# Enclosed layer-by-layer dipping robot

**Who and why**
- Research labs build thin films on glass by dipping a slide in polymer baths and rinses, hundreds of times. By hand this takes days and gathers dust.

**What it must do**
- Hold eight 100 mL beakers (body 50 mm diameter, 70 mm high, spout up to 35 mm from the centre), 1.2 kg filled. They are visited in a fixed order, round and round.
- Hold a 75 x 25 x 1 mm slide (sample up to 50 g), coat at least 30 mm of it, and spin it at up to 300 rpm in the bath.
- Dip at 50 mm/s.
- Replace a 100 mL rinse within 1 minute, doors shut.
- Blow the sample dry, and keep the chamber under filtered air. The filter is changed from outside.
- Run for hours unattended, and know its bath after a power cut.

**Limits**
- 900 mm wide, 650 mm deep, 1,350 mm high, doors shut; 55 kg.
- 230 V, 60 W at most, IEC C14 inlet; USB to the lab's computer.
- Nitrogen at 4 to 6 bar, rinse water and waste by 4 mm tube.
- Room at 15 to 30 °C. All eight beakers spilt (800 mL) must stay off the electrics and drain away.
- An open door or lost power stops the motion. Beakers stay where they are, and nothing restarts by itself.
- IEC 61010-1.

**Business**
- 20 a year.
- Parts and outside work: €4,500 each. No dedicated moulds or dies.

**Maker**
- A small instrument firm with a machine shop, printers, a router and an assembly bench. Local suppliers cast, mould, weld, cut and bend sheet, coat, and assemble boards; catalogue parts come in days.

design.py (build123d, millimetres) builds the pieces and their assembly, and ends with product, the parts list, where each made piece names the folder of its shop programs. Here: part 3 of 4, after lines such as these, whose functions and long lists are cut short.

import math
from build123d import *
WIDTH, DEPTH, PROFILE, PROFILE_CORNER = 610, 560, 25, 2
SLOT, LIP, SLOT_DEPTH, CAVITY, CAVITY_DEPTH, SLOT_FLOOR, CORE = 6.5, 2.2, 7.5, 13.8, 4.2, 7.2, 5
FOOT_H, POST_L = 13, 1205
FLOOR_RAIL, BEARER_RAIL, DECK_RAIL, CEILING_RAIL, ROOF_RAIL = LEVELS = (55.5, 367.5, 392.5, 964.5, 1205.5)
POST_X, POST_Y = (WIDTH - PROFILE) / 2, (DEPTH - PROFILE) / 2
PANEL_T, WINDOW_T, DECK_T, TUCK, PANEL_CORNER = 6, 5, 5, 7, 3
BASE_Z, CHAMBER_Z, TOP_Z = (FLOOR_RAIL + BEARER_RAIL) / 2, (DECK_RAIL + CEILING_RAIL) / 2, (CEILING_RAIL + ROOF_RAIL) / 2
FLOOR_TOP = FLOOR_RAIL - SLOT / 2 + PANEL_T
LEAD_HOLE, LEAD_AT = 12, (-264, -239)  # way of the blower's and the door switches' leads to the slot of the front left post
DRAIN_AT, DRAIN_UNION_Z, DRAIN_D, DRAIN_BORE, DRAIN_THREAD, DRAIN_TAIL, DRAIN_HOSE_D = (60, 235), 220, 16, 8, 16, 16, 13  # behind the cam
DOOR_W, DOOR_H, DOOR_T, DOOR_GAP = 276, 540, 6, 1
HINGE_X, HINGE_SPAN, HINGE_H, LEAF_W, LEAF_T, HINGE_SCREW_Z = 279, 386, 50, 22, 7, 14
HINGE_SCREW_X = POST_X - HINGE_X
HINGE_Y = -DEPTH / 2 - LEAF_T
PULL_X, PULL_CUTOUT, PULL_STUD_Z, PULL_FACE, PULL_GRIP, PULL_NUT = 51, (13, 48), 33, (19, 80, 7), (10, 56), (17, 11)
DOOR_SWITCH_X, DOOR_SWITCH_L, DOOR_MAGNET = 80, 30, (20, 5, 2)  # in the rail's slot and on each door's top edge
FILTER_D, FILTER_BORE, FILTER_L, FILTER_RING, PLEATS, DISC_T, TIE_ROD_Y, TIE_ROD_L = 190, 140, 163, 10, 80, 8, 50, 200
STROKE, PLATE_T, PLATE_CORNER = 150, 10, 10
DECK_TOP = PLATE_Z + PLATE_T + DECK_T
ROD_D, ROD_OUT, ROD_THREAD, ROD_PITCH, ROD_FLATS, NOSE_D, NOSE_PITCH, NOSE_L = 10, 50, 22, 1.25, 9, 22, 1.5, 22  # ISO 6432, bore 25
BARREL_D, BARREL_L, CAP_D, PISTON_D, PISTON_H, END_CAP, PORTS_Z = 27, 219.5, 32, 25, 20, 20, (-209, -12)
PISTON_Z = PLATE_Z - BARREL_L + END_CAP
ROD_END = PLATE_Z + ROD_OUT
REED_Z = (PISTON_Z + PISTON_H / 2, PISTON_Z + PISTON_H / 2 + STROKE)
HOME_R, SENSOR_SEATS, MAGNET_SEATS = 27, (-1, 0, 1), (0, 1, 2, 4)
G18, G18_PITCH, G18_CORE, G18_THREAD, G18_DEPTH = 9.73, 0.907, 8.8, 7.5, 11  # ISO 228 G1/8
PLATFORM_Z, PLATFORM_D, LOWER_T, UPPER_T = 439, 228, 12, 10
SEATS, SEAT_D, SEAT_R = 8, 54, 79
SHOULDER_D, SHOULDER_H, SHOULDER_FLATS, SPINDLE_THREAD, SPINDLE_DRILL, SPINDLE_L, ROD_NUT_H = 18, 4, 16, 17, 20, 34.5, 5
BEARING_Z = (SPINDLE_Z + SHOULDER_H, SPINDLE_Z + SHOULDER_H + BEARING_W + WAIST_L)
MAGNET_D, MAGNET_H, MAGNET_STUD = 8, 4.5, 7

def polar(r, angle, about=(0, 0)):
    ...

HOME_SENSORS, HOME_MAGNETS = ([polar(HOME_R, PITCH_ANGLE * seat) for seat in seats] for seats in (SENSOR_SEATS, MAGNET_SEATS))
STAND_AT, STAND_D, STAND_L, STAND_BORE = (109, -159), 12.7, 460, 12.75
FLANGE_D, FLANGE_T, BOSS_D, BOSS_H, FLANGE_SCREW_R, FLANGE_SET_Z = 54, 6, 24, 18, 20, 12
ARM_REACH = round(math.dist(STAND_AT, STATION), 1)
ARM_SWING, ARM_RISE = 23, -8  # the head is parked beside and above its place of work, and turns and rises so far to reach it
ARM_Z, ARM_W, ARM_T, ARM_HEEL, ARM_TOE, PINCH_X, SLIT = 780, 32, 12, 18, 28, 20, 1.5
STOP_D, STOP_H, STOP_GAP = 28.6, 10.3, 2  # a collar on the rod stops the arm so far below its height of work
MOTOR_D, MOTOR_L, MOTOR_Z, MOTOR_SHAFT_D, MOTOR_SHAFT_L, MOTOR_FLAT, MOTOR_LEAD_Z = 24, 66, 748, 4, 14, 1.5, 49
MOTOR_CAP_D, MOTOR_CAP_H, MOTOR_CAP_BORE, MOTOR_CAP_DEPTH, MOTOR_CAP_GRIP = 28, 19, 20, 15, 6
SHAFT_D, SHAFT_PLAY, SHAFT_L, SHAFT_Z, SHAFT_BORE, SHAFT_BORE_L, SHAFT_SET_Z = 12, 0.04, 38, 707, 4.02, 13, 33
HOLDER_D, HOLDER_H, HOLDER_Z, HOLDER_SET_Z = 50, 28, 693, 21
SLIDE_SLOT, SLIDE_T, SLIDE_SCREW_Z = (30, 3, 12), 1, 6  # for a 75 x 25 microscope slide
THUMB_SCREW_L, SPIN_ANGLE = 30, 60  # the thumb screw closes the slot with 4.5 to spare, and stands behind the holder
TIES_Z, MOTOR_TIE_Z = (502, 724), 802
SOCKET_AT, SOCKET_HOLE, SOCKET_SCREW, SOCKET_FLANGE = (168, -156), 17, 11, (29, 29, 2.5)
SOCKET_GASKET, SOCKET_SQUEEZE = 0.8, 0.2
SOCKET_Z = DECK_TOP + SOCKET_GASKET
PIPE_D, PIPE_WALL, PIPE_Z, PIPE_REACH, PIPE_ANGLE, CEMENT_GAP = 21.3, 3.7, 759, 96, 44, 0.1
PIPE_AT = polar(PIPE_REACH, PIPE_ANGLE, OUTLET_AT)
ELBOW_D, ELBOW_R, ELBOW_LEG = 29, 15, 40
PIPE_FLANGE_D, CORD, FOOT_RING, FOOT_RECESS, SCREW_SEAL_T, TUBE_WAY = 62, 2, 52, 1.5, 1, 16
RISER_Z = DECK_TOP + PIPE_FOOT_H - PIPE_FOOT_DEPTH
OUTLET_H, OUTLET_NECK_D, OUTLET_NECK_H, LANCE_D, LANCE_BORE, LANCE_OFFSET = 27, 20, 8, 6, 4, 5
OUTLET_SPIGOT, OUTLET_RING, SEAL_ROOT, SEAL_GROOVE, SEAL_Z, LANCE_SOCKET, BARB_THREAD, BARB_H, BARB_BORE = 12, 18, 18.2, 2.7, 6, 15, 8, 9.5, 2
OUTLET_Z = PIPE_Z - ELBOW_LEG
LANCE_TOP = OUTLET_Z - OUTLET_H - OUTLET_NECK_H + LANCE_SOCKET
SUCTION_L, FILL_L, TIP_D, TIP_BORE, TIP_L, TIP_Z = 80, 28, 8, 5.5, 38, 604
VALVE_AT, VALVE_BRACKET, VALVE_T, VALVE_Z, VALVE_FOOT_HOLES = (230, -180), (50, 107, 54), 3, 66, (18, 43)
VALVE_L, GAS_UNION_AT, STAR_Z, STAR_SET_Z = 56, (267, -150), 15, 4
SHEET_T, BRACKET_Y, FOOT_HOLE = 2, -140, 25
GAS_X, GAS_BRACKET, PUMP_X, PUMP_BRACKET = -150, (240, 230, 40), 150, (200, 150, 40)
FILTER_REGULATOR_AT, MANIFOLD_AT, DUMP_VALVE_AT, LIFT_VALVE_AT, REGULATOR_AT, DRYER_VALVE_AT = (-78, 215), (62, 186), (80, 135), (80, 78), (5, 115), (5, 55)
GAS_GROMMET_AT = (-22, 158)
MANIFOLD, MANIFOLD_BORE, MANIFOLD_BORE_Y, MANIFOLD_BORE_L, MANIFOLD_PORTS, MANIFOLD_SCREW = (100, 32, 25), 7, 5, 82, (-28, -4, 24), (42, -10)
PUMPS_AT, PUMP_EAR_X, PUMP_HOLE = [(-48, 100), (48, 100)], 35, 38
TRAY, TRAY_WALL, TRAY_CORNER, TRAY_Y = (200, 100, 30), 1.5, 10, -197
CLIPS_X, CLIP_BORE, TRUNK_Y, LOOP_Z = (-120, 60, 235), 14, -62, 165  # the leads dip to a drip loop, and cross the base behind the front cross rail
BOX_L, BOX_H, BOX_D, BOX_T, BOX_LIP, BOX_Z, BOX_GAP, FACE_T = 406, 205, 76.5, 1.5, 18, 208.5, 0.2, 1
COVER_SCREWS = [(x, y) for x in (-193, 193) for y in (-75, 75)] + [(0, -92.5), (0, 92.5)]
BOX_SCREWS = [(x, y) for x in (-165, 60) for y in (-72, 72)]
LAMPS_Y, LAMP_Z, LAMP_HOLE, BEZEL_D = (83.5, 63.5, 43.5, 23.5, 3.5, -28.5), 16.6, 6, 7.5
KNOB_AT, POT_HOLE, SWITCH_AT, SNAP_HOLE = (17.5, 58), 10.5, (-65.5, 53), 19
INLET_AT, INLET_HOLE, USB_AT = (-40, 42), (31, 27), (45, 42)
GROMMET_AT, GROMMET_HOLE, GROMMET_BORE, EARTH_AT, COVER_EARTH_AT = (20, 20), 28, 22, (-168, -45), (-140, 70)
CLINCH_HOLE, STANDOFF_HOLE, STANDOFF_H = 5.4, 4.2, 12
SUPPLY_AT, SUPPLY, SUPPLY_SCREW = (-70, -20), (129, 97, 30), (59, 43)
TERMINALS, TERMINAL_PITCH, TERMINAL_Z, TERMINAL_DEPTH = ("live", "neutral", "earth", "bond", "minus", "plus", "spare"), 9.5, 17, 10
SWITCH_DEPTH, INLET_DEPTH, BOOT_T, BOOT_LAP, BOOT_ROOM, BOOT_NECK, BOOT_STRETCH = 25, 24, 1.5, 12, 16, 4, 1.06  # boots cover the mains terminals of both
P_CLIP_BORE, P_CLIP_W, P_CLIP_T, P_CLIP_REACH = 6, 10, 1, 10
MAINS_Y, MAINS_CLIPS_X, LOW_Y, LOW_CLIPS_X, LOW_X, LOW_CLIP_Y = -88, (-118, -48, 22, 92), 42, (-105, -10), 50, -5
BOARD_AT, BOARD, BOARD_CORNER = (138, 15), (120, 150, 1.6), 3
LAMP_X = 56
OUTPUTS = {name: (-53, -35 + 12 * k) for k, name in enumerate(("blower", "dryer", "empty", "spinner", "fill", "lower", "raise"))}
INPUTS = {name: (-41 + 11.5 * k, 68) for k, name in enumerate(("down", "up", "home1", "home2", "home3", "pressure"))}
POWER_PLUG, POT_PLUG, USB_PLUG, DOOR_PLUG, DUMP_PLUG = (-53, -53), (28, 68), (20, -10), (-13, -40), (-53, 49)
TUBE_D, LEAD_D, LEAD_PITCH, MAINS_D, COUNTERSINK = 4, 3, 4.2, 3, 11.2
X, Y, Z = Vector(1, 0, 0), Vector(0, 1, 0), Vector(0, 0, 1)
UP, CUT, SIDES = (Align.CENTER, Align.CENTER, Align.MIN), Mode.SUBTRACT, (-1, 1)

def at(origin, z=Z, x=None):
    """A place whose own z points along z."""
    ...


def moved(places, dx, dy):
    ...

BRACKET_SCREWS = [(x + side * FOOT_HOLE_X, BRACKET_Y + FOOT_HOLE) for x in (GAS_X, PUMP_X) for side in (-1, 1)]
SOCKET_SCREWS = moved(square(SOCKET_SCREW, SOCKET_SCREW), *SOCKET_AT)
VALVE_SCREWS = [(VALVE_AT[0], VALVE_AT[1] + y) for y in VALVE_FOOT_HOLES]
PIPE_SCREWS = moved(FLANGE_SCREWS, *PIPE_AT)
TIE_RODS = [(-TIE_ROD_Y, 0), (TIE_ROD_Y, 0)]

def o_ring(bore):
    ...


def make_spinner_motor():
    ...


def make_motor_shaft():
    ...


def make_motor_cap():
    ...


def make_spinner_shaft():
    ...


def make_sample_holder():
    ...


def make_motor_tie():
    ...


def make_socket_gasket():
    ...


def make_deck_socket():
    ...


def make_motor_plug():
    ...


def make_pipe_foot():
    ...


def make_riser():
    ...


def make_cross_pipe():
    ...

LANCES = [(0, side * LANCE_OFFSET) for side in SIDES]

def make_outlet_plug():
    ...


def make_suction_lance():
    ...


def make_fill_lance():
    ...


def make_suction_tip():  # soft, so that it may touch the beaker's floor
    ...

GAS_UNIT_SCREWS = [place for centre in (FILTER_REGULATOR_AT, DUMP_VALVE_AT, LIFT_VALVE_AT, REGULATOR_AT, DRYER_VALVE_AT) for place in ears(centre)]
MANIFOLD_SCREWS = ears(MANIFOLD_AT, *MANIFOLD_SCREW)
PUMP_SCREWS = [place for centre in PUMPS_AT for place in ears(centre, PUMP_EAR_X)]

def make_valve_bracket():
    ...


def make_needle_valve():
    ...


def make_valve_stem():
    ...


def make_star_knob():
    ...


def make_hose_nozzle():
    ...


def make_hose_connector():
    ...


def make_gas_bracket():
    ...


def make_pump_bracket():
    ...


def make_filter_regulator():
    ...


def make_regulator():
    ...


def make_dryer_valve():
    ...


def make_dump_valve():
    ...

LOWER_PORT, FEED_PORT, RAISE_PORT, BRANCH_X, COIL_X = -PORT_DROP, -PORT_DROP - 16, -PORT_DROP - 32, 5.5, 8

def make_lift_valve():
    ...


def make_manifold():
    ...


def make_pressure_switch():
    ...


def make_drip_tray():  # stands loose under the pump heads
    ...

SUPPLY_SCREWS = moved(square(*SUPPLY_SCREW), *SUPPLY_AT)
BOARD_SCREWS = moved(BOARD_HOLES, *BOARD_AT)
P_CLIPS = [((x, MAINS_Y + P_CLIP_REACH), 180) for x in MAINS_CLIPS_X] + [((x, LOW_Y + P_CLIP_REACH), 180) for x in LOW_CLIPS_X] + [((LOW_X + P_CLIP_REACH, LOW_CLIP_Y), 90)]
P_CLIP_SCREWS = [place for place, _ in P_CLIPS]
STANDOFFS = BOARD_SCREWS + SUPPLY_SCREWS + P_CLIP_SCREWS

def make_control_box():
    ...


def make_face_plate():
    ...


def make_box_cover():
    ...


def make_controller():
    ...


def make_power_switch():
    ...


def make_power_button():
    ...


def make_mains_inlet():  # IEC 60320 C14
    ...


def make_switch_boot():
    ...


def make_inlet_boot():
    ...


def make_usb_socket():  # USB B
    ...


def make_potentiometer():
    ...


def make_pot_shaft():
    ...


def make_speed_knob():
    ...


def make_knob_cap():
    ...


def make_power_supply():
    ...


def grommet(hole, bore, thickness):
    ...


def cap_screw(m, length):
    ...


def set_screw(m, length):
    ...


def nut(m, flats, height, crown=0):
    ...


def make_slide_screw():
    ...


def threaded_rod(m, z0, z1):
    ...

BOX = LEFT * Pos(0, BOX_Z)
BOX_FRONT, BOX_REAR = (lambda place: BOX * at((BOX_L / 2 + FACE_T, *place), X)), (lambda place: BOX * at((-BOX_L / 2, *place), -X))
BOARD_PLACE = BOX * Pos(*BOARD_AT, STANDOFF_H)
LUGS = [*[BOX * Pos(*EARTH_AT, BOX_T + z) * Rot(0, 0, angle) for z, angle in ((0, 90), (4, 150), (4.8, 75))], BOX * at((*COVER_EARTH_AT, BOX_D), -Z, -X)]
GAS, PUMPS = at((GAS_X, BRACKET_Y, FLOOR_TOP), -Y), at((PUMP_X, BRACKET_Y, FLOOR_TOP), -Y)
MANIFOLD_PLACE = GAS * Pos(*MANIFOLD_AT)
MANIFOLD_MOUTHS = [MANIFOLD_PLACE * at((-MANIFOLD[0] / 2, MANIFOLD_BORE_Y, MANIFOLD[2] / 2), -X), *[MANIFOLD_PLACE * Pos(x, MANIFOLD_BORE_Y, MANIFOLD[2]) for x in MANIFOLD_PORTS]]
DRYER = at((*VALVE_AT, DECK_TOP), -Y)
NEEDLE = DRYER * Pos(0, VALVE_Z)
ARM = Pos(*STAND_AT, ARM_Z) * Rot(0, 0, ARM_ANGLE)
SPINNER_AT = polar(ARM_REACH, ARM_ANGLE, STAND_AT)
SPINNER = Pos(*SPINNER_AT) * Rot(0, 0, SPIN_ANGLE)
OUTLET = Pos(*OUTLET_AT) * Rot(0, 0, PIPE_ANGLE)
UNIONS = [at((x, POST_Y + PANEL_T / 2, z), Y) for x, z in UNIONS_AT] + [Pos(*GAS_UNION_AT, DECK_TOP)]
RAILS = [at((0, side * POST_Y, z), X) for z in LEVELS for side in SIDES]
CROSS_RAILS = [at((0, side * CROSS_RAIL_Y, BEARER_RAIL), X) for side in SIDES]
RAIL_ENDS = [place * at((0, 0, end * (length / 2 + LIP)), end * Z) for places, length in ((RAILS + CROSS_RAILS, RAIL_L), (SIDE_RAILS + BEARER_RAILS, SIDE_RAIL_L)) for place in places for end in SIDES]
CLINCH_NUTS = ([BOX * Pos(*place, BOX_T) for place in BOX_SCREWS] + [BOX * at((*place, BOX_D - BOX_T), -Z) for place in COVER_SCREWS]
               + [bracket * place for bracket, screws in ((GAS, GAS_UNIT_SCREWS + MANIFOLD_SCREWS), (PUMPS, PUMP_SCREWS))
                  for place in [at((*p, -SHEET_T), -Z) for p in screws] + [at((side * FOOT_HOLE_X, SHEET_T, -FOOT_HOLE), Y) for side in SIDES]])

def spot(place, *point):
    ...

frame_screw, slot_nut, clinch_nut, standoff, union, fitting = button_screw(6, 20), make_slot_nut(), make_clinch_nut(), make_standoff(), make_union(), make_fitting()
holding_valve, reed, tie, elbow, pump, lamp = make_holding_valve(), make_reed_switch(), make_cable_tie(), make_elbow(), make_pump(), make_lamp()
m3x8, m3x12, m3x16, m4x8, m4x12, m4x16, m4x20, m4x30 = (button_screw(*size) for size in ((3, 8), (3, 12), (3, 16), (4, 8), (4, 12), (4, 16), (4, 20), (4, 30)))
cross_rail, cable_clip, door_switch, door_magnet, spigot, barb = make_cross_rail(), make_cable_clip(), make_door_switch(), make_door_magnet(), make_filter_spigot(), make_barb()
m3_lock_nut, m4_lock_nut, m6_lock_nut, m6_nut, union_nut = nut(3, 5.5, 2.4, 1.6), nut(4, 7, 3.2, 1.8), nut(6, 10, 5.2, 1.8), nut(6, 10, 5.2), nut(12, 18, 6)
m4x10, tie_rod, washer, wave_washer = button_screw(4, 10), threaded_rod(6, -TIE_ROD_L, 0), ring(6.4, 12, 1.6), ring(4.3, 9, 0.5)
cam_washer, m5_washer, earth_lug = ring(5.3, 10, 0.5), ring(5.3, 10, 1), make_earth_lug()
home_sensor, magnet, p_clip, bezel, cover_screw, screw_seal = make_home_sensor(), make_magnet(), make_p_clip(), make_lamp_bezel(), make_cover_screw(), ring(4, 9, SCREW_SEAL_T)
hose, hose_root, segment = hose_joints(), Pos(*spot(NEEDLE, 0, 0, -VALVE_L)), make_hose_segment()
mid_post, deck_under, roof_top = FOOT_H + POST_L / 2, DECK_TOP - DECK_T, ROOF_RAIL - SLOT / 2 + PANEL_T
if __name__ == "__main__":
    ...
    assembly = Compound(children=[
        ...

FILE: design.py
        ARM * at((-STAND_D / 2 - 16, 0, ARM_T / 2), -X) * cap_screw(5, 16),  # Arm clamp screw-1
        ARM * at((ARM_REACH + PINCH_X, -ARM_W / 2, ARM_T / 2), -Y) * m4x30,  # Pinch screw-1
        Pos(*SPINNER_AT, MOTOR_Z) * Rot(0, 0, -30) * make_spinner_motor(),  # Spinner motor-1
        Pos(*SPINNER_AT, MOTOR_Z + MOTOR_L - MOTOR_CAP_GRIP) * make_motor_cap(),  # Motor cap-1
        Pos(*SPINNER_AT, MOTOR_TIE_Z) * Rot(0, 0, 60) * make_motor_tie(),  # Motor tie-1
        SPINNER * Pos(0, 0, MOTOR_Z) * make_motor_shaft(),  # Motor shaft-1
        SPINNER * Pos(0, 0, SHAFT_Z) * make_spinner_shaft(),  # Spinner shaft-1
        SPINNER * Pos(0, 0, SHAFT_Z) * at((MOTOR_FLAT + 4, 0, SHAFT_SET_Z), X) * set_screw(3, 4),  # Shaft set screw-1
        SPINNER * Pos(0, 0, HOLDER_Z) * make_sample_holder(),  # Sample holder-1
        SPINNER * Pos(0, 0, HOLDER_Z) * at(((SHAFT_D - SHAFT_PLAY) / 2 + 16, 0, HOLDER_SET_Z), X) * set_screw(4, 16),  # Holder set screw-1
        SPINNER * Pos(0, 0, HOLDER_Z) * at((SLIDE_T / 2 + THUMB_SCREW_L, 0, SLIDE_SCREW_Z), X) * make_slide_screw(),  # Slide screw-1
        *[Pos(*STAND_AT, z) * Rot(0, 0, 90) * tie for z in TIES_Z],  # Cable tie
        Pos(*SOCKET_AT, DECK_TOP - SOCKET_SQUEEZE / 2) * make_socket_gasket(),  # Socket gasket-1
        Pos(*SOCKET_AT, SOCKET_Z) * make_deck_socket(),  # Deck socket-1
        Pos(*SOCKET_AT, SOCKET_Z) * Rot(0, 0, -30) * make_motor_plug(),  # Motor plug-1
        *[Pos(x, y, SOCKET_Z + SOCKET_FLANGE[2]) * m3x16 for x, y in SOCKET_SCREWS],  # Socket screw
        *[at((x, y, deck_under), -Z) * m3_lock_nut for x, y in SOCKET_SCREWS],  # Socket nut
        Pos(*PIPE_AT, DECK_TOP) * make_pipe_foot(),  # Pipe foot-1
        Pos(*PIPE_AT, DECK_TOP + FOOT_RECESS / 2) * o_ring(FOOT_RING),  # Foot seal-1
        *[Pos(x, y, DECK_TOP + FLANGE_T) * screw_seal for x, y in PIPE_SCREWS],  # Screw seal
        *[Pos(x, y, DECK_TOP + FLANGE_T + SCREW_SEAL_T) * m4x20 for x, y in PIPE_SCREWS],  # Pipe foot screw
        Pos(*PIPE_AT, RISER_Z) * make_riser(),  # Riser-1
        *[OUTLET * Pos(x, 0, PIPE_Z) * Rot(0, 0, turn) * elbow for x, turn in ((PIPE_REACH, 180), (0, 0))],  # Elbow
        OUTLET * at((ELBOW_R, 0, PIPE_Z), X) * make_cross_pipe(),  # Cross pipe-1
        OUTLET * Pos(0, 0, OUTLET_Z) * make_outlet_plug(),  # Outlet plug-1
        OUTLET * Pos(0, 0, OUTLET_Z + SEAL_Z) * o_ring(SEAL_ROOT),  # Outlet seal-1
        *[OUTLET * Pos(*place, OUTLET_Z + OUTLET_SPIGOT) * barb for place in LANCES],  # Barb
        OUTLET * Pos(0, -LANCE_OFFSET, LANCE_TOP - SUCTION_L) * make_suction_lance(),  # Suction lance-1
        OUTLET * Pos(0, LANCE_OFFSET, LANCE_TOP - FILL_L) * make_fill_lance(),  # Fill lance-1
        OUTLET * Pos(0, -LANCE_OFFSET, TIP_Z) * make_suction_tip(),  # Suction tip-1
        DRYER * make_valve_bracket(),  # Valve bracket-1
        *[Pos(x, y, DECK_TOP + VALVE_T) * m4x16 for x, y in VALVE_SCREWS],  # Valve bracket screw
        *[at((x, y, deck_under), -Z) * m4_lock_nut for x, y in VALVE_SCREWS],  # Valve bracket nut
        NEEDLE * make_needle_valve(),  # Needle valve-1
        NEEDLE * make_valve_stem(),  # Valve stem-1
        NEEDLE * union_nut,  # Valve nut-1
        NEEDLE * Pos(0, 0, STAR_Z) * make_star_knob(),  # Star knob-1
        NEEDLE * at((8, 0, STAR_Z + STAR_SET_Z), X) * set_screw(3, 5),  # Knob set screw-1
        hose_root * at((0, 0, 0), Y) * make_hose_connector(),  # Hose connector-1
        *[hose_root * place * segment for place in hose[:-1]],  # Hose segment
        hose_root * hose[-1] * make_hose_nozzle(),  # Hose nozzle-1
        *[place * union for place in UNIONS],  # Bulkhead union
        *[place * at((0, 0, -t), -Z) * union_nut for place, t in zip(UNIONS, (PANEL_T, PANEL_T, PANEL_T, DECK_T))],  # Union nut
        GAS * make_gas_bracket(),  # Gas bracket-1
        PUMPS * make_pump_bracket(),  # Pump bracket-1
        *[place * clinch_nut for place in CLINCH_NUTS],  # Clinch nut

        GAS * Pos(*FILTER_REGULATOR_AT) * make_filter_regulator(),  # Filter regulator-1
        GAS * Pos(*GAS_GROMMET_AT) * grommet(GROMMET_HOLE, GROMMET_BORE, SHEET_T),  # Gas grommet-1
        GAS * Pos(*DUMP_VALVE_AT) * make_dump_valve(),  # Dump valve-1
        GAS * Pos(*LIFT_VALVE_AT) * make_lift_valve(),  # Lift valve-1
        GAS * Pos(*REGULATOR_AT) * make_regulator(),  # Dryer regulator-1
        GAS * Pos(*DRYER_VALVE_AT) * make_dryer_valve(),  # Dryer valve-1
        MANIFOLD_PLACE * make_manifold(),  # Manifold-1
        *[place * fitting for place in MANIFOLD_MOUTHS[:3]],  # Push-in fitting
        MANIFOLD_MOUTHS[3] * make_pressure_switch(),  # Pressure switch-1
        *[GAS * Pos(*place, MANIFOLD[2]) * m4x30 for place in MANIFOLD_SCREWS],  # Manifold screw
        *[PUMPS * Pos(*place) * pump for place in PUMPS_AT],  # Pump
        *[bracket * Pos(*place, 3) * m4x8 for bracket, places in ((GAS, GAS_UNIT_SCREWS), (PUMPS, PUMP_SCREWS)) for place in places],  # Unit screw
        Pos(PUMP_X, TRAY_Y, FLOOR_TOP) * make_drip_tray(),  # Drip tray-1
        *[at((x, y, FLOOR_TOP - PANEL_T), -Z) * wave_washer for x, y in BRACKET_SCREWS],  # Wave washer
        *[at((x, y, FLOOR_TOP - PANEL_T - 0.5), -Z) * m4x12 for x, y in BRACKET_SCREWS],  # Floor screw
        BOX * make_control_box(),  # Control box-1
        BOX * at((BOX_L / 2, 0, 0), X) * make_face_plate(),  # Face plate-1
        BOX * Pos(0, 0, BOX_D) * make_box_cover(),  # Box cover-1
        *[BOX * Pos(*place, BOX_D + BOX_T) * cover_screw for place in COVER_SCREWS],  # Cover screw
        *[BOX * at((*place, -PANEL_T), -Z) * wave_washer for place in BOX_SCREWS],  # Box washer
        *[BOX * at((*place, -PANEL_T - 0.5), -Z) * m4x12 for place in BOX_SCREWS],  # Box screw
        *[BOX * Pos(*place) * standoff for place in STANDOFFS],  # Standoff
        BOARD_PLACE * make_controller(),  # Controller-1
        *[BOARD_PLACE * Pos(LAMP_X, y - BOARD_AT[1], BOARD[2]) * lamp for y in LAMPS_Y],  # Lamp
        *[BOX_FRONT((y, LAMP_Z)) * bezel for y in LAMPS_Y],  # Lamp bezel
        BOX * Pos(*SUPPLY_AT, STANDOFF_H) * make_power_supply(),  # Power supply-1
        *[BOX * Pos(*place, STANDOFF_H) * Rot(0, 0, turn) * p_clip for place, turn in P_CLIPS],  # P-clip
        *[BOX * Pos(*place, STANDOFF_H + t) * m3x8 for places, t in ((BOARD_SCREWS, BOARD[2]), (SUPPLY_SCREWS, 1.5), (P_CLIP_SCREWS, 2 * P_CLIP_T)) for place in places],  # Standoff screw
        BOX * Pos(*GROMMET_AT, BOX_T) * grommet(GROMMET_HOLE, GROMMET_BORE, BOX_T + PANEL_T),  # Grommet-1
        BOX * Pos(*EARTH_AT) * threaded_rod(4, 0, 16),  # Earth stud-1
        BOX * at((*COVER_EARTH_AT, BOX_D + BOX_T), -Z) * threaded_rod(4, 0, 8),  # Cover stud-1
        *[place * earth_lug for place in LUGS],  # Earth lug
        LUGS[0] * Pos(0, 0, 0.8) * nut(4, 7, 3.2),  # Earth nut-1
        *[place * Pos(0, 0, 0.8) * m4_lock_nut for place in LUGS[2:]],  # Bonding nut
        BOX_REAR(INLET_AT) * make_mains_inlet(),  # Mains inlet-1
        BOX_REAR(INLET_AT) * make_inlet_boot(),  # Inlet boot-1
        BOX_REAR(USB_AT) * make_usb_socket(),  # USB socket-1
        BOX_FRONT(SWITCH_AT) * make_power_switch(),  # Power switch-1
        BOX_FRONT(SWITCH_AT) * make_power_button(),  # Power button-1
        BOX_FRONT(SWITCH_AT) * make_switch_boot(),  # Switch boot-1
        BOX_FRONT(KNOB_AT) * make_potentiometer(),  # Potentiometer-1
        BOX_FRONT(KNOB_AT) * make_pot_shaft(),  # Potentiometer shaft-1
        BOX_FRONT(KNOB_AT) * nut(10, 16, 5),  # Potentiometer nut-1
        BOX_FRONT(KNOB_AT) * make_speed_knob(),  # Speed knob-1
        BOX_FRONT(KNOB_AT) * make_knob_cap(),  # Knob cap-1
    ])

    def made(name, material, finish, **more):
        return {name: {"folder": name.lower().replace(" ", "_"), "material": material, "finish": finish, **more}}

    def bought(name, what, finish=None, **more):
        return {name: {"bought": what, **({"finish": finish} if finish else {}), **more}}

    def thread(d, pitch, start, end, male=False):
        start, end = (p if isinstance(p, tuple) else (0, 0, p) for p in (start, end))
        return {"male": male, "d": d, "pitch": pitch, "from": start, "to": end}

    def copies(name, *numbers):
        return [f"{name}-{k}" for k in numbers or [1]]

    def span(name, first, last):
        return copies(name, *range(first, last + 1))

    def put(names, way=Z, travel=40):
        return {"put": copies(names) if isinstance(names, str) and names[0] != "@" else [names] if isinstance(names, str) else names, "from": tuple(way), "travel": travel}

    def group(name, first, *steps):
        return {"group": name, "steps": [{"put": copies(first) if isinstance(first, str) else first}, *steps]}

    def along(place, way=Z):
        return Vector(spot(place, *way)) - place.position

    def end_screws(*rails):
        """Frame screws into both ends of rails, counted through rails, cross rails, side rails and bearer rails."""
        return [put(copies("Frame screw", *[2 * k - end for k in rails]), along(RAIL_ENDS[2 * rails[0] - 1 - end]), 25) for end in (1, 0)]

    def frame_round(rails, side_rails):
        """Four rails close round a level panel, and take their screws."""
        return [put(copies("Rail", rails[0]), -Y), put(copies("Rail", rails[1]), Y), put(copies("Side rail", side_rails[0]), -X), put(copies("Side rail", side_rails[1]), X)]

    def frame_screws(rails, side_rails):
        return end_screws(*rails) + end_screws(*[len(RAILS + CROSS_RAILS) + k for k in side_rails])

    def line(d, finish, corners, radius=None):
        """A lead or tube along corners, which are rounded."""
        corners, radius = [Vector(p) for p in corners], radius or 3.3 * d
        ways = [(b - a).normalized() for a, b in zip(corners, corners[1:])]
        through = [(corners[0], ways[0])]
        for corner, before, after in zip(corners[1:], ways, ways[1:]):
            back = radius * math.tan(math.radians(before.get_angle(after)) / 2)
            through += [(corner - before * back, before), (corner + after * back, after)]
        through.append((corners[-1], ways[-1]))
        return {"d": d, "finish": finish, "through": [["frame", tuple(p), tuple(way)] for p, way in through]}

    def tube(*corners, finish="blue plastic", radius=None):
        return line(TUBE_D, finish, corners, radius)

    def wire(colour, *corners, d=2):
        return line(d, f"{colour} plastic", [spot(BOX, *p) for p in corners])

    def terminal(name, reach):
        """A terminal of the power supply, and the point so far before the supply's end."""
        x, y = SUPPLY_AT[0] - SUPPLY[0] / 2, SUPPLY_AT[1] + TERMINAL_PITCH * (TERMINALS.index(name) - len(TERMINALS) // 2)
        return [(x + TERMINAL_DEPTH, y, STANDOFF_H + TERMINAL_Z), (x - reach, y, STANDOFF_H + TERMINAL_Z)]

    def from_inlet(angle, reach):
        """From a terminal of the inlet through the neck of its boot, to the point so far behind the inlet."""
        return [(INLET_DEPTH - BOX_L / 2 + x, *polar(r, angle, INLET_AT)) for x, r in ((0, 7), (3, 7), (BOOT_ROOM - 3, 2.5), (reach, 2.5))]

    def to_switch(side, x):
        """A live wire, from x through the lower row of clips, and through the boot to a terminal of the red switch."""
        gap, rear = side * MAINS_D / 2, BOX_L / 2 + FACE_T - SWITCH_DEPTH
        return [(x, MAINS_Y + gap, clip_z), (MAINS_CLIPS_X[-1] + 15, MAINS_Y + gap, clip_z),
                *[(rear - back, SWITCH_AT[0] + y, SWITCH_AT[1]) for back, y in ((40, gap), (BOOT_ROOM - 3, gap), (3, 3 * gap), (0, 3 * gap))]]

    def low_run(x, y, side, rise):
        """From x through the upper row of clips, round the grommet, and down to y."""
        return [(x, LOW_Y + side, clip_z + rise), (LOW_X + side, LOW_Y + side, clip_z + rise), (LOW_X + side, y, clip_z + rise)]

    def supply_wire(colour, name, side):
        start, y = terminal(name, 11 + 2 * side), BOARD_AT[1] + POWER_PLUG[1] + 2.5 * side
        return wire(colour, *start, *low_run(start[1][0], y, side, -1.75), (BOARD_AT[0] + POWER_PLUG[0] - 5, y, 18))

    def harness(k, plug, x_out, *corners):
        """The lead from a plug of the controller, through its place k in the grommet, down into the drip loop, along that to x_out, and on through the cabinet."""
        x, y, row = BOARD_AT[0] + plug[0], BOARD_AT[1] + plug[1], LEAD_PITCH * (k // 4 - 1.5)
        gx, gy, over = GROMMET_AT[0] + LEAD_PITCH * (k % 4 - 1.5), GROMMET_AT[1] + row, 31 + LEAD_D * k
        inside = [(x, y, STANDOFF_H + BOARD[2] + 7), (x, y, over), (gx, gy, over), (gx, gy, -32 - row), (gx, LOOP_Z - BOX_Z + row, -32 - row)]
        return line(LEAD_D, "black rubber", [*[spot(BOX, *p) for p in inside], (x_out, -gx, LOOP_Z + row), *corners])

    def in_trunk(k, x):
        """Place k of seven in the clips behind the front cross rail."""
        return x, *polar(4.5, 360 / 7 * k - 180, (TRUNK_Y, BEARER_RAIL))

    def in_grommet(k, z):
        """Place k of six in the gas bracket's grommet, so far before the bracket."""
        return gas(GAS_GROMMET_AT, *polar(6, 60 * k + 90), z)

    def trunk_lead(k, plug, x, *corners):
        """A lead of the harness's upper rows: up to the clips, and through them to x."""
        rise = -200 - 4 * k
        return harness(9 + k, plug, rise, in_trunk(k, rise), in_trunk(k, x), *corners)

    def gas_lead(k, plug, end):
        """A lead of the middle rows: through the gas bracket, and from the front into the end of a unit."""
        reach, (x, y, z) = 84 + 4 * k, in_grommet(k, -90)
        return harness(4 + k, plug, x, (x, y, z), in_grommet(k, reach), (end[0], BRACKET_Y - reach, end[2]), end)

    def home_lead(k):
        place, x, z = HOME_SENSORS[k], HOME_R + 8 * (k - 1), 330 - 5 * k
        return trunk_lead(k + 1, INPUTS[f"home{k + 1}"], x, (x, -48, z), (*place, z), (*place, deck_under - 36.5))

    def pot_lead(k, colour):
        x, y, z = BOARD_AT[0] + POT_PLUG[0] + 2.5 * k, BOARD_AT[1] + POT_PLUG[1], KNOB_AT[1] - 5 * k
        return wire(colour, (x, y, STANDOFF_H + BOARD[2] + 7), (x, y, z), (x, KNOB_AT[0] - 16, z), (BOX_L / 2 - 6, KNOB_AT[0] - 16, z), d=1.4)

    def gas(centre, x, y, z):
        return spot(GAS, centre[0] + x, centre[1] + y, z)

    def port(centre, x, y, reach):
        """A front port of a gas unit, and the point so far before it."""
        return [gas(centre, x, y, 36), gas(centre, x, y, reach)]

    def pump_port(k, x, z):
        mouth = spot(PUMPS, PUMPS_AT[k][0] + x, PUMPS_AT[k][1] + 37, 15)
        return [mouth, (*mouth[:2], z)]

    def pump_lead(k, name):
        x, y, z = spot(PUMPS, *PUMPS_AT[k], -57)
        return trunk_lead(4 + k, OUTPUTS[name], x, (x, in_trunk(4 + k, x)[1] + 6, 340), (x, y + 30, z), (x, y, z))

    def up_the_pipe(side):
        """Through the standpipe, and onto a barb of the outlet."""
        barb = OUTLET_Z + OUTLET_SPIGOT + 2.5
        return [spot(OUTLET, x, side * y, z) for x, y, z in ((PIPE_REACH, 3, 300), (PIPE_REACH, 3, PIPE_Z), (0, LANCE_OFFSET - 1, PIPE_Z), (0, LANCE_OFFSET, barb))]

    def up_the_post(side):
        """Through the deck's gland, and into the post's inner slot, behind a strip."""
        gap = 1.6 * side
        hole, mouth, slot = (LEAD_AT[0], LEAD_AT[1] + gap), (PROFILE - POST_X - 6, gap - POST_Y), (PROFILE / 2 - POST_X - SLOT_DEPTH + 1.7, gap - POST_Y)
        low = DECK_TOP + 28
        return [(*hole, 336 + 4 * side), (*hole, low), (*mouth, low + 25), (*slot, low + 45)]

    def lift_tube(outlet, side, valve, z):
        """From one branch of an outlet of the lift valve, round the bracket's edge, to a port of a holding valve."""
        (mouth, front), x = port(LIFT_VALVE_AT, side * BRANCH_X, outlet, 57 - 3 * side), (-21 if outlet == RAISE_PORT else -7) - 3 * side
        return tube(mouth, front, (x, *front[1:]), (x, BRACKET_Y + 50, front[2]), spot(valve, 45, 0, z), spot(valve, 16, 0, z))

    def from_lug(k, y=0):
        return [spot(BOX.inverse() * LUGS[k], x, y, 2) for x in (16, 26)]

    def on_head(x, y, z):
        return tuple(Vector(*SPINNER_AT, MOTOR_Z + MOTOR_LEAD_Z) + Vector(x, y, z))

    clip_z, lowest_row, usb_end = STANDOFF_H + P_CLIP_T + P_CLIP_BORE / 2, LOOP_Z - 1.5 * LEAD_PITCH, (*moved([USB_PLUG], *BOARD_AT)[0], 18.5)
    blower_slot, door_slot, door_z = up_the_post(-1)[-1][:2], up_the_post(1)[-1][:2], CEILING_RAIL - PROFILE / 2 + 3.5
    switch_ends, before_leads = (DOOR_SWITCH_X + DOOR_SWITCH_L / 2, DOOR_SWITCH_X - DOOR_SWITCH_L / 2), 110
    round_the_catch = [(switch_ends[1], -POST_Y, door_z), (56, -POST_Y, door_z), (46, -POST_Y, door_z - 8), (36, 18 - POST_Y, door_z - 8), (22, 28 - POST_Y, door_z + 1)]
    tied = (STAND_AT[0], STAND_AT[1] + STAND_D / 2 + LEAD_D / 2 + 0.2)
    spinner_lead = {"d": LEAD_D, "finish": "black rubber", "through": [
        ["frame", (*SOCKET_AT, SOCKET_Z + 50), (0, 0, 1)], ["frame", (*SOCKET_AT, SOCKET_Z + 60), (0, 0, 1)], ["frame", (SOCKET_AT[0] - 12, SOCKET_AT[1] + 1, 470), (-1, 0.1, 0.4)],
        ["frame", (tied[0] + 12, tied[1], 484), (-1, 0, 0.6)],
        ["frame", (*tied, TIES_Z[0]), (0, 0, 1)], ["frame", (tied[0] - 3, tied[1] + 7, 560), (0, 0, 1)], ["frame", (tied[0], tied[1] + 9, 640), (0, 0, 1)], ["frame", (*tied, TIES_Z[1]), (0, 0, 1)],
        ["frame", (126, -149, 742), (1, 0, 0.7)], ["head", (151, -148, 806), (0, 0.1, 1)], ["head", (125, -118, 835), (-0.6, 1, 0)], ["head", on_head(29, -28, 14), (-0.1, 0.8, -0.8)],
        ["head", on_head(*polar(MOTOR_D / 2 + 4, -30), 0), (*polar(-1, -30), 0)]]}

    ALU, PROFILE_ALU, SHEET_ALU, POM, STAINLESS = "aluminium 6061-T6", "aluminium 6063-T6", "aluminium 5052-H32", "acetal (POM)", "stainless steel 303"
    GREY, BLACK, WHITE, BRONZE, STEEL = "#a9acb3 plastic", "black plastic", "#ece9e2 plastic", "clear bronze", "stainless steel"
    HINGE, CYLINDER, MOTOR = "polyamide hinge 50 x 44", "pneumatic cylinder ISO 6432, bore 25, stroke 150, 2 bar, cushioned", "DC gear motor 12 V 3 W, 24 mm, 20:1, 300 rpm, 0.05 N m"
    CARTRIDGE, NEEDLE_VALVE, HOSE = "pleated filter cartridge 190 x 163", "angle needle valve 1/4 NPT, panel mount", "jointed hose 1/4 inch with connector and nozzle"
    POT, SWITCH, KNOB = "potentiometer 10k, 24 mm", "latching push-button power switch 250 V 6 A", "skirted knob 28 mm for a 6 mm D shaft"
    g18_stub = [thread(G18, G18_PITCH, 0, -6, True)]
    index_pins, hose_parts = span("Index pin", 1, SEATS), ["Hose connector-1", *span("Hose segment", 1, len(hose) - 1), "Hose nozzle-1"]
    home_magnets, standoffs, bezels = span("Home magnet", 1, len(HOME_MAGNETS)), span("Standoff", 1, len(STANDOFFS)), span("Lamp bezel", 1, len(LAMPS_Y))
    strips = {  # each strip, the profile that it snaps into, and the way that it comes from
        **{f"Post strip-{k + 1}": (f"Post-{n}", way) for k, (n, way) in enumerate(((1, -X), (2, -X), (2, Y), (3, X), (4, X), (4, Y)))},
        **{f"{name} strip-{k + 1}": (f"Post-{n}", -Y) for name in ("Lower", "Middle", "Upper") for k, n in enumerate((1, 3))},
        "Middle strip-3": ("Post-1", X),
        **{f"Rail strip-{k + 1}": (f"Rail-{k + 1}", Y * SIDES[k % 2]) for k in range(10)},
        **{f"Side strip-{k + 1}": (name, X * SIDES[k % 2]) for k, name in enumerate(copies("Side rail", 1, 2) + copies("Bearer rail", 1, 2) + span("Side rail", 3, 8))},
        **{f"Upright glazing strip-{k + 1}": (f"Post-{n}", way) for k, (n, way) in enumerate(((1, Y), (2, -Y), (4, -Y), (3, Y), (2, X), (4, -X)))},
        **{f"Side glazing strip-{k + 1}": (f"Side rail-{n}", way) for k, (n, way) in enumerate(((3, Z), (5, -Z), (4, Z), (6, -Z)))},
        "Rear glazing strip-1": ("Rail-6", Z), "Rear glazing strip-2": ("Rail-8", -Z)}

    product = {
        "name": "Enclosed layer-by-layer dipping robot",
        "yearly": 20,
        "pieces": {
            **{k: v for name in ("Post", "Rail", "Cross rail", "Side rail", "Bearer rail") for k, v in made(name, PROFILE_ALU, "aluminium").items()},
            **{k: v for name in ("Post", "Rail", "Side", "Lower", "Middle", "Upper", "Upright glazing", "Side glazing", "Rear glazing") for k, v in made(f"{name} strip", "TPE", BLACK).items()},
            **{k: v for name in ("Floor", "Ceiling", "Roof", "Hatch", "Left panel", "Right panel", "Rear panel", "Service panel", "Top wall", "Top side wall", "Filter wall", "Filter spigot") for k, v in made(name, "ABS", GREY).items()},
            **{k: v for name in ("Side window", "Rear window", "Door") for k, v in made(name, "acrylic", BRONZE).items()},
            **made("Deck", "ABS", WHITE), **made("Panel block", ALU, "aluminium"), **made("Nameplate", "brass C260", "brass"), **made("Strike", "stainless steel 430", STEEL),
            **made("Filter disc", ALU, "aluminium"), **made("Blower plate", ALU, "aluminium", threads=[thread(6, 1, (*place, 0), (*place, DISC_T)) for place in TIE_RODS]),
            **made("Mechanism plate", ALU, "aluminium"), **made("Collar nut", ALU, "aluminium"),
            **made("Spindle", STAINLESS, STEEL, threads=[thread(ROD_D, ROD_PITCH, 0, SPINDLE_THREAD)]), **made("Hub", POM, WHITE),
            **made("Platform disc", "acrylic", "clear"), **made("Seat disc", "acrylic", "clear", inside=WHITE), **made("Index cam", "PVC", "#26292b plastic"),
            **made("Stand flange", "brass C360", "brass"), **made("Stand rod", "stainless steel 304", STEEL), **made("Arm", ALU, "aluminium"), **made("Motor cap", "PVC", WHITE),
            **made("Spinner shaft", STAINLESS, STEEL), **made("Sample holder", POM, WHITE),
            **made("Pipe foot", "PVC", "#8d9094 plastic"), **made("Riser", "PVC", WHITE), **made("Cross pipe", "PVC", WHITE), **made("Outlet plug", "PVC", WHITE),
            **made("Suction lance", "PVC", WHITE), **made("Fill lance", "PVC", WHITE), **made("Suction tip", "rubber FKM", "black rubber"),
            **made("Valve bracket", "stainless steel 304", STEEL), **made("Gas bracket", SHEET_ALU, "aluminium"), **made("Pump bracket", SHEET_ALU, "aluminium"),
            **made("Manifold", ALU, "aluminium"),
            **made("Control box", SHEET_ALU, "#a3a7a8 paint"), **made("Box cover", SHEET_ALU, "#a3a7a8 paint"), **made("Face plate", SHEET_ALU, "aluminium"), **made("Controller", "FR4", "green"),
            **bought("Foot", "levelling glide 32 x M6", BLACK, grams=14, threads=[thread(6, 1, FOOT_H, FOOT_H + 16, True)]),
            **bought("Post cap", "profile end cap 25 x 25", BLACK, grams=2),
            **bought("Slot nut", "slot nut M5 with spring ball", "zinc steel", grams=4, threads=[thread(5, 0.8, -0.6, -6)]),
            **bought("Post leaf", HINGE, BLACK, grams=11),
            **bought("Door leaf", HINGE, BLACK, grams=11, threads=[thread(5, 0.8, (HINGE_SCREW_X, LEAF_T, side * HINGE_SCREW_Z), (HINGE_SCREW_X, LEAF_T - 6, side * HINGE_SCREW_Z)) for side in SIDES]),
            **bought("Door pull", "flush pull 80 x 19 with two M4 studs", "#1b2029 plastic", grams=22, threads=[thread(4, 0.7, (0, side * PULL_STUD_Z, -1), (0, side * PULL_STUD_Z, -DOOR_T - 7), True) for side in SIDES]),
            **bought("Pull nut", "round plastic cap nut M4, 17 x 11", "#1b2029 plastic", grams=3, threads=[thread(4, 0.7, 0, PULL_NUT[1] - 2)]),
            **bought("Magnetic catch", "magnetic catch 20 N", "#4a4644 plastic", grams=20), **bought("Door magnet", "bar magnet 20 x 5 x 2, poles at its ends", "nickel", grams=1.5),
            **bought("Door switch", "reed switch for a T-slot, with clamp screw, normally open, 30 V 0.5 A", BLACK, grams=5),
            **bought("Deck sealant", "MS polymer sealant, clear", "clear", material="rubber", grams=20),
            **bought("Drain", "flat-flanged drain M16x1.5 with 10 mm hose tail", WHITE, material="PP", grams=5, threads=[thread(DRAIN_D, 1.5, 0, -DRAIN_THREAD, True)]),
            **bought("Drain union", "bulkhead hose elbow M16x1.5 with 10 mm tails", WHITE, material="PP", grams=11, threads=[thread(DRAIN_D, 1.5, 0, -DRAIN_THREAD, True)]),
            **bought("Deck gland", "cable gland M12x1.5, long thread, insert for two leads", "light grey plastic", material="PA6", grams=4, threads=[thread(LEAD_HOLE, 1.5, 0, -12, True)]),
            **bought("Cable clip", "push-in cable clip for a 6.5 slot, 14 mm", BLACK, material="TPE", grams=2), **bought("Drip tray", "laboratory tray 200 x 100 x 30", WHITE, material="PP", grams=55),
            **bought("Filter pleats", CARTRIDGE, "#48484a plastic", material="paper", grams=330), **bought("Filter ring", CARTRIDGE, "black rubber", material="rubber", grams=120),
            **bought("Filter gasket", CARTRIDGE, "black rubber", material="rubber", grams=40),
            **bought("Blower", "radial blower 135 x 135 x 38, 24 V 7 W", BLACK, grams=420),
            **bought("Collar gasket", "closed-cell EPDM sponge washer 28 x 38 x 3", "black rubber", material="foam", grams=0.3),
            **bought("Foot seal", f"ORING {FOOT_RING}x{CORD}", material="rubber EPDM"), **bought("Outlet seal", f"ORING {OUTLET_RING}x{CORD}", material="rubber EPDM"),
            **bought("Screw seal", "stainless washer M4 with bonded EPDM seal, 9 x 1", STEEL, material="stainless steel 316", grams=0.3),
            **bought("Barb", "barbed nipple M5 with seal, for 4 x 2.5 tube", STEEL, material="stainless steel 316", grams=1.3, threads=[thread(5, 0.8, 0, -5, True)]),
            **bought("Circlip", "circlip DIN 471 15 x 1, stainless", STEEL, material="stainless spring steel 301", grams=0.7, flexible=True),
            **bought("Cylinder barrel", CYLINDER, STEEL, grams=290, threads=[thread(NOSE_D, NOSE_PITCH, 0, NOSE_L, True)] + [thread(G18, G18_PITCH, (1.5 - d / 2, 0, z), (8.5 - d / 2, 0, z)) for z, d in zip(PORTS_Z, (BARREL_D, CAP_D))]),
            **bought("Piston rod", CYLINDER, STEEL, grams=175, threads=[thread(ROD_D, ROD_PITCH, ROD_END - PISTON_Z - ROD_THREAD, ROD_END - PISTON_Z, True)]),
            **bought("Holding valve", "pilot-operated check valve G1/8 with exhaust throttle and hand release, 1 to 10 bar, for 4 mm tube", "nickel", grams=38, threads=g18_stub),
            **bought("Reed switch", "cylinder reed switch with band clamp, 5 to 30 V", BLACK, grams=12),
            **bought("Home sensor", "Hall sensor M6 x 36, 5 V", STEEL, grams=8, threads=[thread(6, 1, 0, -36, True)]),
            **bought("Bearing inner ring", "BEARING 6902"), **bought("Bearing outer ring", "BEARING 6902"), **bought("Home magnet", "pot magnet 8 x 4.5 with M3 stud", "nickel", grams=2, threads=[thread(3, 0.5, 0, MAGNET_STUD, True)]),
            **bought("Index pin", "hardened stainless dowel pin 5 x 32, ISO 8734", STEEL, material="stainless steel 420", grams=4.9),
            **bought("Stop collar", "one-piece clamp collar 1/2 inch, 28.6 x 10.3, stainless", STEEL, material=STAINLESS, grams=40),
            **bought("Spinner motor", MOTOR, "#8f9391 paint", grams=105), **bought("Motor shaft", MOTOR, STEEL, grams=3),
            **bought("Cable tie", "cable tie 2.5 mm", WHITE, material="PA6", grams=0.3), **bought("Motor tie", "cable tie 2.5 mm", WHITE, material="PA6", grams=0.3),
            **bought("Socket gasket", "flange gasket for a size 11 socket", "black rubber", material="rubber EPDM", grams=0.7),
            **bought("Deck socket", "sealed circular flange socket, size 11, 4 poles", BLACK, grams=9), **bought("Motor plug", "sealed circular plug with cable clamp, size 11, 4 poles", BLACK, grams=18),
            **bought("Elbow", "PVC elbow 1/2 inch, socket ends", WHITE, material="PVC", grams=28),
            **bought("Needle valve", NEEDLE_VALVE, "brass", grams=130, threads=[thread(12, 1, 0, 10, True), thread(13.7, 1.411, -VALVE_L, 11 - VALVE_L), thread(6, 0.75, -2, -14)]),
            **bought("Valve stem", NEEDLE_VALVE, "brass", grams=13, threads=[thread(6, 0.75, 0, -18, True)]), **bought("Star knob", "star knob 46 mm, brass bush, bore 6", BLACK, grams=12, threads=[thread(3, 0.5, (3, 0, STAR_SET_Z), (8, 0, STAR_SET_Z))]),
            **bought("Hose connector", HOSE, WHITE, grams=3, threads=[thread(13.7, 1.411, 0, -10, True)]), **bought("Hose segment", HOSE, "#6c6e6c plastic", grams=1.5), **bought("Hose nozzle", HOSE, "#6c6e6c plastic", grams=2),
            **bought("Bulkhead union", "push-in bulkhead union M12x1 for 4 mm tube", "nickel", grams=16, threads=[thread(12, 1, 0, -15, True)]),
            **bought("Filter regulator", "filter-regulator with gauge, inlet to 10 bar, outlet 0.2 to 2 bar, 4 mm push-in", "light grey plastic", grams=260),
            **bought("Dryer regulator", "miniature regulator 0.2 to 2 bar, 4 mm push-in", "light grey plastic", grams=90),
            **bought("Dump valve", "3/2 soft-start and exhaust solenoid valve 24 V 3 W, exhausts without current, with silencer", "aluminium", grams=160),
            **bought("Lift valve", "double 3/2 solenoid valve 24 V, two coils of 2.5 W, both outlets exhaust without current, 1.5 to 7 bar, with branch fittings and silencers", "aluminium", grams=190),
            **bought("Dryer valve", "2/2 solenoid valve 24 V 3 W, normally shut", "aluminium", grams=130),
            **bought("Push-in fitting", "push-in fitting G1/8 for 4 mm tube", "nickel", grams=8, threads=g18_stub),
            **bought("Pressure switch", "pressure switch G1/8, 1.5 bar falling", "brass", grams=60, threads=g18_stub),
            **bought("Pump", "peristaltic pump 24 V 10 W, 250 mL/min", "#3b5f8f plastic", grams=290),
            **bought("Power supply", "enclosed power supply 100 to 240 V in, 24 V 100 W out, with terminal cover", "aluminium", grams=340),
            **bought("Mains inlet", "IEC C14 inlet with fuse T2A, snap-in", BLACK, grams=16), **bought("USB socket", "USB B panel socket, snap-in", BLACK, grams=12),
            **bought("Inlet boot", "insulating boot for a C14 inlet", "black rubber", material="silicone", grams=7), **bought("Switch boot", "insulating boot for a 19 mm switch", "black rubber", material="silicone", grams=5),
            **bought("P-clip", "nylon P-clip 6 mm for an M3 screw", WHITE, material="PA6", grams=0.5),
            **bought("Power switch", SWITCH, BLACK, grams=10), **bought("Power button", SWITCH, "#9c1420 plastic", grams=2),
            **bought("Potentiometer", POT, "zinc steel", grams=16, threads=[thread(10, 0.75, 0, 6, True)]), **bought("Potentiometer shaft", POT, "aluminium", grams=2),
            **bought("Speed knob", KNOB, BLACK, grams=6), **bought("Knob cap", KNOB, "aluminium", grams=0.4),
            **bought("Lamp", "right-angle LED 5 mm, red, 10 mA", "#2b0f0f plastic", grams=0.5), **bought("Lamp bezel", "snap-in bezel for a 5 mm LED", BLACK, material="PA6", grams=0.1),
            **bought("Grommet", "grommet 28 x 22 for a 7.5 mm wall", "black rubber", material="rubber EPDM", grams=4), **bought("Earth lug", "crimp ring terminal M4", "tin", material="copper", grams=1),
            **bought("Gas grommet", "grommet 28 x 22 for a 2 mm wall", "black rubber", material="rubber EPDM", grams=3), **bought("Ceiling grommet", "grommet 12 x 7 for a 6 mm wall", "black rubber", material="rubber EPDM", grams=1),
            **bought("Cover stud", "STUD M4x8", "#a3a7a8 paint"), **bought("Door washer", "NYLON M5", BLACK), **bought("Sealing washer", "NYLON M6", WHITE),
            **bought("Slide screw", f"knurled nylon thumb screw M4x{THUMB_SCREW_L}", WHITE, material="PA6", grams=0.9, threads=[thread(4, 0.7, 0, -THUMB_SCREW_L, True)]),
            **bought("Hinge screw", "ISO10642 M5x12", "blackened steel"), **bought("Door screw", "ISO7380 M5x12", "blackened steel"),
            **bought("Socket screw", "ISO7380 M3x16", "blackened steel"),
            **{name: {"bought": what, "finish": STEEL} for what, names in {
                "ISO7380 M6x20": ["Frame screw"], "ISO7380 M5x30": ["Cam screw"], "ISO7380 M5x25": ["Block screw"], "ISO7380 M5x16": ["Panel screw"], "ISO7380 M5x35": ["Plate screw"],
                "ISO7380 M4x30": ["Platform screw", "Pinch screw", "Manifold screw"], "ISO7380 M4x20": ["Flange screw", "Pipe foot screw"], "ISO7380 M4x16": ["Valve bracket screw"], "ISO7380 M4x12": ["Floor screw", "Box screw"],
                "ISO7380 M4x10": ["Blower screw"], "ISO7380 M4x8": ["Unit screw"], "ISO7045 M4x8": ["Cover screw"], "ISO7380 M3x12": ["Hatch screw"], "ISO7380 M3x8": ["Standoff screw"], "ISO7089 M5": ["Plate washer"],
                "ISO4762 M5x16": ["Catch screw", "Arm clamp screw"], "ISO4026 M5x6": ["Flange set screw"], "ISO4026 M4x16": ["Holder set screw"],
                "ISO4026 M3x5": ["Knob set screw"], "ISO4026 M3x4, thread lock": ["Shaft set screw"], "ISO4032 M4": ["Earth nut"], "DIN137 M5": ["Cam washer"],
                "ISO4032 M6": ["Tie rod nut", "Sensor nut"], "ISO10511 M4": ["Valve bracket nut", "Bonding nut"], "ISO10511 M3": ["Socket nut"], "ISO7040 M6": ["Filter nut"], "ISO7089 M6": ["Washer"], "DIN137 M4": ["Wave washer", "Box washer"],
                "ISO4035 M10x1.25": ["Rod nut"], "ISO4035 M10x0.75": ["Potentiometer nut"], "ISO4035 M12x1": ["Valve nut", "Union nut"], "ISO4035 M12x1.5": ["Gland nut"], "ISO4035 M16x1.5": ["Drain nut"],
                "ROD M6x200": ["Tie rod"], "CLINCH M4": ["Clinch nut"], "STANDOFF M3x12": ["Standoff"], "STUD M4x16": ["Earth stud"]}.items() for name in names},
        },
        "bodies": {
            "frame": [],
            "lift": ["Piston rod-1", "Rod nut-1", "Spindle-1", *copies("Bearing inner ring", 1, 2), "Circlip-1"],
            "platform": ["Hub-1", *copies("Bearing outer ring", 1, 2), *home_magnets, "Platform disc-1", "Seat disc-1", *span("Platform screw", 1, 4), *index_pins],
            "head": ["Arm-1", "Arm clamp screw-1", "Pinch screw-1", "Spinner motor-1", "Motor cap-1", "Motor tie-1"],
            "spinner": ["Motor shaft-1", "Spinner shaft-1", "Shaft set screw-1", "Sample holder-1", "Holder set screw-1", "Slide screw-1"],
            **{name: [f"Door-{k}", f"Door pull-{k}", f"Strike-{k}", f"Door magnet-{k}", *span("Door leaf", 2 * k - 1, 2 * k), *span("Pull nut", 2 * k - 1, 2 * k), *span("Door washer", 4 * k - 3, 4 * k), *span("Door screw", 4 * k - 3, 4 * k)] for k, name in ((1, "left door"), (2, "right door"))},
            "needle": ["Valve stem-1", "Star knob-1", "Knob set screw-1"],
            "speed knob": ["Potentiometer shaft-1", "Speed knob-1", "Knob cap-1"],
            "power button": ["Power button-1"],
        },
        "joins": [
            *[[name, profile, "snap"] for name, (profile, _) in strips.items()],
            *[[f"Post cap-{k}", f"Post-{k}", "press"] for k in range(1, 5)],
            ["Nameplate-1", "Service panel-1", "glue"], ["Face plate-1", "Control box-1", "glue"], ["Strike-1", "Door-1", "glue"], ["Strike-2", "Door-2", "glue"],
            *[[f"Door magnet-{k}", f"Door-{k}", "glue"] for k in (1, 2)], *[[name, "Rail-7", "clamp"] for name in copies("Door switch", 1, 2)],
            *[["Deck sealant-1", name, "glue"] for name in ["Deck-1", *copies("Rail", 5, 6), *copies("Side rail", 3, 4)]],
            *[[name, "Cross rail-1", "snap"] for name in span("Cable clip", 1, len(CLIPS_X))],

            ["Circlip-1", "Spindle-1", "snap"], ["Drip tray-1", "Floor-1", "rests"],
            *[[name, "Cylinder barrel-1", "clamp"] for name in copies("Reed switch", 1, 2)],
            *[[name, "Hub-1", "press"] for name in copies("Bearing outer ring", 1, 2)],
            *[[name, "Platform disc-1", "glue"] for name in index_pins],
            ["Stop collar-1", "Stand rod-1", "clamp"],  # set with a gauge of 2 under the arm in its dimple
            ["Spinner motor-1", "Arm-1", "clamp"], ["Motor cap-1", "Spinner motor-1", "glue"],
            ["Motor plug-1", "Deck socket-1", "press"],  # the plug locks by its bayonet ring
            *[[name, "Stand rod-1", "tie"] for name in copies("Cable tie", 1, 2)], ["Motor tie-1", "Spinner motor-1", "tie"],
            ["Outlet seal-1", "Outlet plug-1", "press"], ["Outlet seal-1", "Elbow-2", "press"],  # the squeezed ring holds the outlet
            # Solvent cement; the riser is cemented last, with the raised platform's seat centred under the lances
            *[[a, b, "glue"] for a, b in (("Riser-1", "Pipe foot-1"), ("Riser-1", "Elbow-1"), ("Cross pipe-1", "Elbow-1"), ("Cross pipe-1", "Elbow-2"),
                                          ("Suction lance-1", "Outlet plug-1"), ("Fill lance-1", "Outlet plug-1"))],
            *[[socket, ball, "snap"] for ball, socket in zip(hose_parts, hose_parts[1:])],  # each is a friction ball joint, aimed by hand and drawn as set
            ["Suction tip-1", "Suction lance-1", "press"],  # the rubber tube is stretched over the lance
            ["Speed knob-1", "Potentiometer shaft-1", "press"],
            *[[name, host, "press"] for host, names in (("Control box-1", span("Clinch nut", 1, 10) + standoffs + ["Earth stud-1"]), ("Gas bracket-1", span("Clinch nut", 11, 24)),
                                                        ("Pump bracket-1", span("Clinch nut", 25, 30)), ("Box cover-1", ["Cover stud-1"])) for name in names],
            *[[name, "Control box-1", "snap"] for name in ("Mains inlet-1", "USB socket-1", "Power switch-1")], ["Grommet-1", "Left panel-1", "snap"],
            *[[name, plate, "snap"] for name in bezels for plate in ("Face plate-1", "Control box-1")],  # a bezel snaps through both sheets
            ["Inlet boot-1", "Mains inlet-1", "press"], ["Switch boot-1", "Power switch-1", "press"],
            ["Gas grommet-1", "Gas bracket-1", "snap"], ["Ceiling grommet-1", "Ceiling-1", "snap"],
            *[[name, "Controller-1", "solder"] for name in span("Lamp", 1, 6)],
        ],
        "joints": [
            {"name": "lift", "type": "slide", "on": "frame", "moves": "lift", "at": (0, 0, DECK_TOP), "axis": (0, 0, 1), "range": (0, STROKE)},
            {"name": "index", "type": "hinge", "on": "lift", "moves": "platform", "at": (0, 0, BEARING_Z[1]), "axis": (0, 0, -1)},
            # The head is set by hand. In its dimple the holder stands 14 above the rims, and a slide has left its beaker before the platform turns on.
            # The stop collar ends its way down, and the slack of its lead ends its swing
            {"name": "head", "type": "turn-slide", "on": "frame", "moves": "head", "at": (*STAND_AT, ARM_Z), "axis": (0, 0, 1), "range": {"slide": (ARM_RISE - STOP_GAP, 63), "turn": (-100, 120)}, "comes_out": True,
             "holds_by": ["Arm clamp screw-1", "Stand rod-1"]},
            {"name": "spin", "type": "hinge", "on": "head", "moves": "spinner", "at": (*SPINNER_AT, MOTOR_Z), "axis": (0, 0, 1)},
            *[{"name": name, "type": "hinge", "on": "frame", "moves": name, "at": (side * HINGE_X, HINGE_Y, CHAMBER_Z), "axis": (0, 0, side), "range": (0, 180), "holds_by": [f"Strike-{k}", "Magnetic catch-1"]}
              for k, (name, side) in enumerate((("left door", -1), ("right door", 1)), 1)],
            {"name": "dryer flow", "type": "screw", "on": "frame", "moves": "needle", "at": spot(NEEDLE, 0, 0, 0), "axis": (0, -1, 0), "pitch": 0.75, "range": (-240, 960)},
            {"name": "speed", "type": "hinge", "on": "frame", "moves": "speed knob", "at": spot(BOX_FRONT(KNOB_AT), 0, 0, 0), "axis": (0, 1, 0), "range": (-150, 150)},
            {"name": "power", "type": "slide", "on": "frame", "moves": "power button", "at": spot(BOX_FRONT(SWITCH_AT), 0, 0, 0), "axis": (0, 1, 0), "range": (0, 2.5)},
        ],
        # The cam's step turns the rising platform a little, and its groove turns the sinking one on to the next seat.
        "followers": [{"joint": "index", "between": ["Index pin-3", "Index cam-1"], "pushed": True}],
        "stops": [{"joint": name, "at": angle, "between": pair} for k, name in ((1, "left door"), (2, "right door"))
                  for angle, pair in ((0, [f"Strike-{k}", "Magnetic catch-1"]), (180, [f"Door leaf-{2 * k}", f"Post leaf-{2 * k}"]))],
        "drives": [{"joint": "lift", "by": ["Cylinder barrel-1", "Piston rod-1"], "rated": 85, "peak": 98, "speed": 50},
                   {"joint": "spin", "by": ["Spinner motor-1", "Motor shaft-1"], "rated": 0.05, "peak": 0.15, "speed": 1800}],
        "tools": [{"on": "Platform disc-1", "at": (*polar(SEAT_R, 0), PLATFORM_Z + LOWER_T), "payload_kg": 1.2}, {"on": "Sample holder-1", "at": (*SPINNER_AT, HOLDER_Z), "payload_kg": 0.05}],
        # Rails: mains 100 to 240 V through the inlet's fuse and the red switch to the power supply; 24 V 4.2 A from it to the controller (J1);
        #   12 V 1 A from the controller's converter U1; 5 V 0.2 A from the processor module A1. Leads in the harness have two or three cores of 0.35 mm2.
        # Mains: live and neutral wires are double-insulated, 0.75 mm2, and end under a boot or the supply's terminal cover. The 0 V rail is bonded to the earth stud.
        # Guard: the two door switches lie in series (J16, fuse F2) with the coil of relay K1, whose contacts feed the 24 V of pumps, lift valve and dump valve and the 12 V of the spinner.
        #   An open door, a broken or earthed lead, or the red switch drops them all, and K1's changeover contact then shorts the spinner's terminals, which brakes it. The dump valve, 0.13 A (J17), shuts off the gas, and the lift valve vents both its outlets.
        # Holding: each holding valve opens only while the line to the cylinder's other end has pressure. With both lines vented they shut the gas in, and the platform stays where it is,
        #   without current or gas supply. Nothing moves when these return, until the computer goes on with the stroke or the dip. The hand releases let the gas out for service.
        # 24 V outputs ahead of K1: blower 0.3 A (Q2, J2) and dryer valve 0.13 A (Q3, J3), so that the dryer's flow and aim are set with open doors while it blows.
        # 24 V outputs behind K1: emptying pump 0.45 A (Q4, J4), filling pump 0.45 A (Q6, J6), the lift valve's coils of 0.1 A that lower (Q7, J7) and raise (Q8, J8).
        # 12 V output: spinner 0.25 A, 0.9 A stalled (Q5, J5, deck socket and plug), pulsed as the speed knob (J15) asks.
        # 5 V inputs: reed switches down (J9) and up (J10), the home sensors (J11 to J13), which name the seat whenever the platform is down, pressure switch (J14),
        #   and K1's coil through a divider. Before each lift A1 stores the seat's code in memory that outlasts a power cut. The computer reaches A1 by the USB socket.
        # Plugs: each pin-out has its own, so a lead fits only a socket of its voltage, on its side of K1. JST VH for blower and dryer valve, XH with two poles for pumps and lift coils,
        #   Micro-Fit for the spinner, PH for the doors, NV for the dump valve, XH with three poles for the inputs.
        # Gas: rear union, filter-regulator, manifold; from there through dump valve, lift valve and holding valves to the cylinder, and through regulator and valve to the dryer.
        # The gas and water tubes stand here with the leads, and a lead of several cores is one line
        "cables": [
            spinner_lead,
            harness(0, INPUTS["up"], -60, (-19.5, 0, 250), (-17, 0, 300), (-17, 0, REED_Z[1] - 12)),
            harness(1, INPUTS["down"], -60, (-17, 0, 150), (-17, 0, REED_Z[0] - 12)),
            harness(2, DOOR_PLUG, -235, (-235, -60, lowest_row), (-245, -70, 340), *up_the_post(1), (*door_slot, door_z), (-switch_ends[0], -POST_Y, door_z)),
            line(LEAD_D, "black rubber", [(-x, y, z) for x, y, z in round_the_catch] + round_the_catch[::-1]),
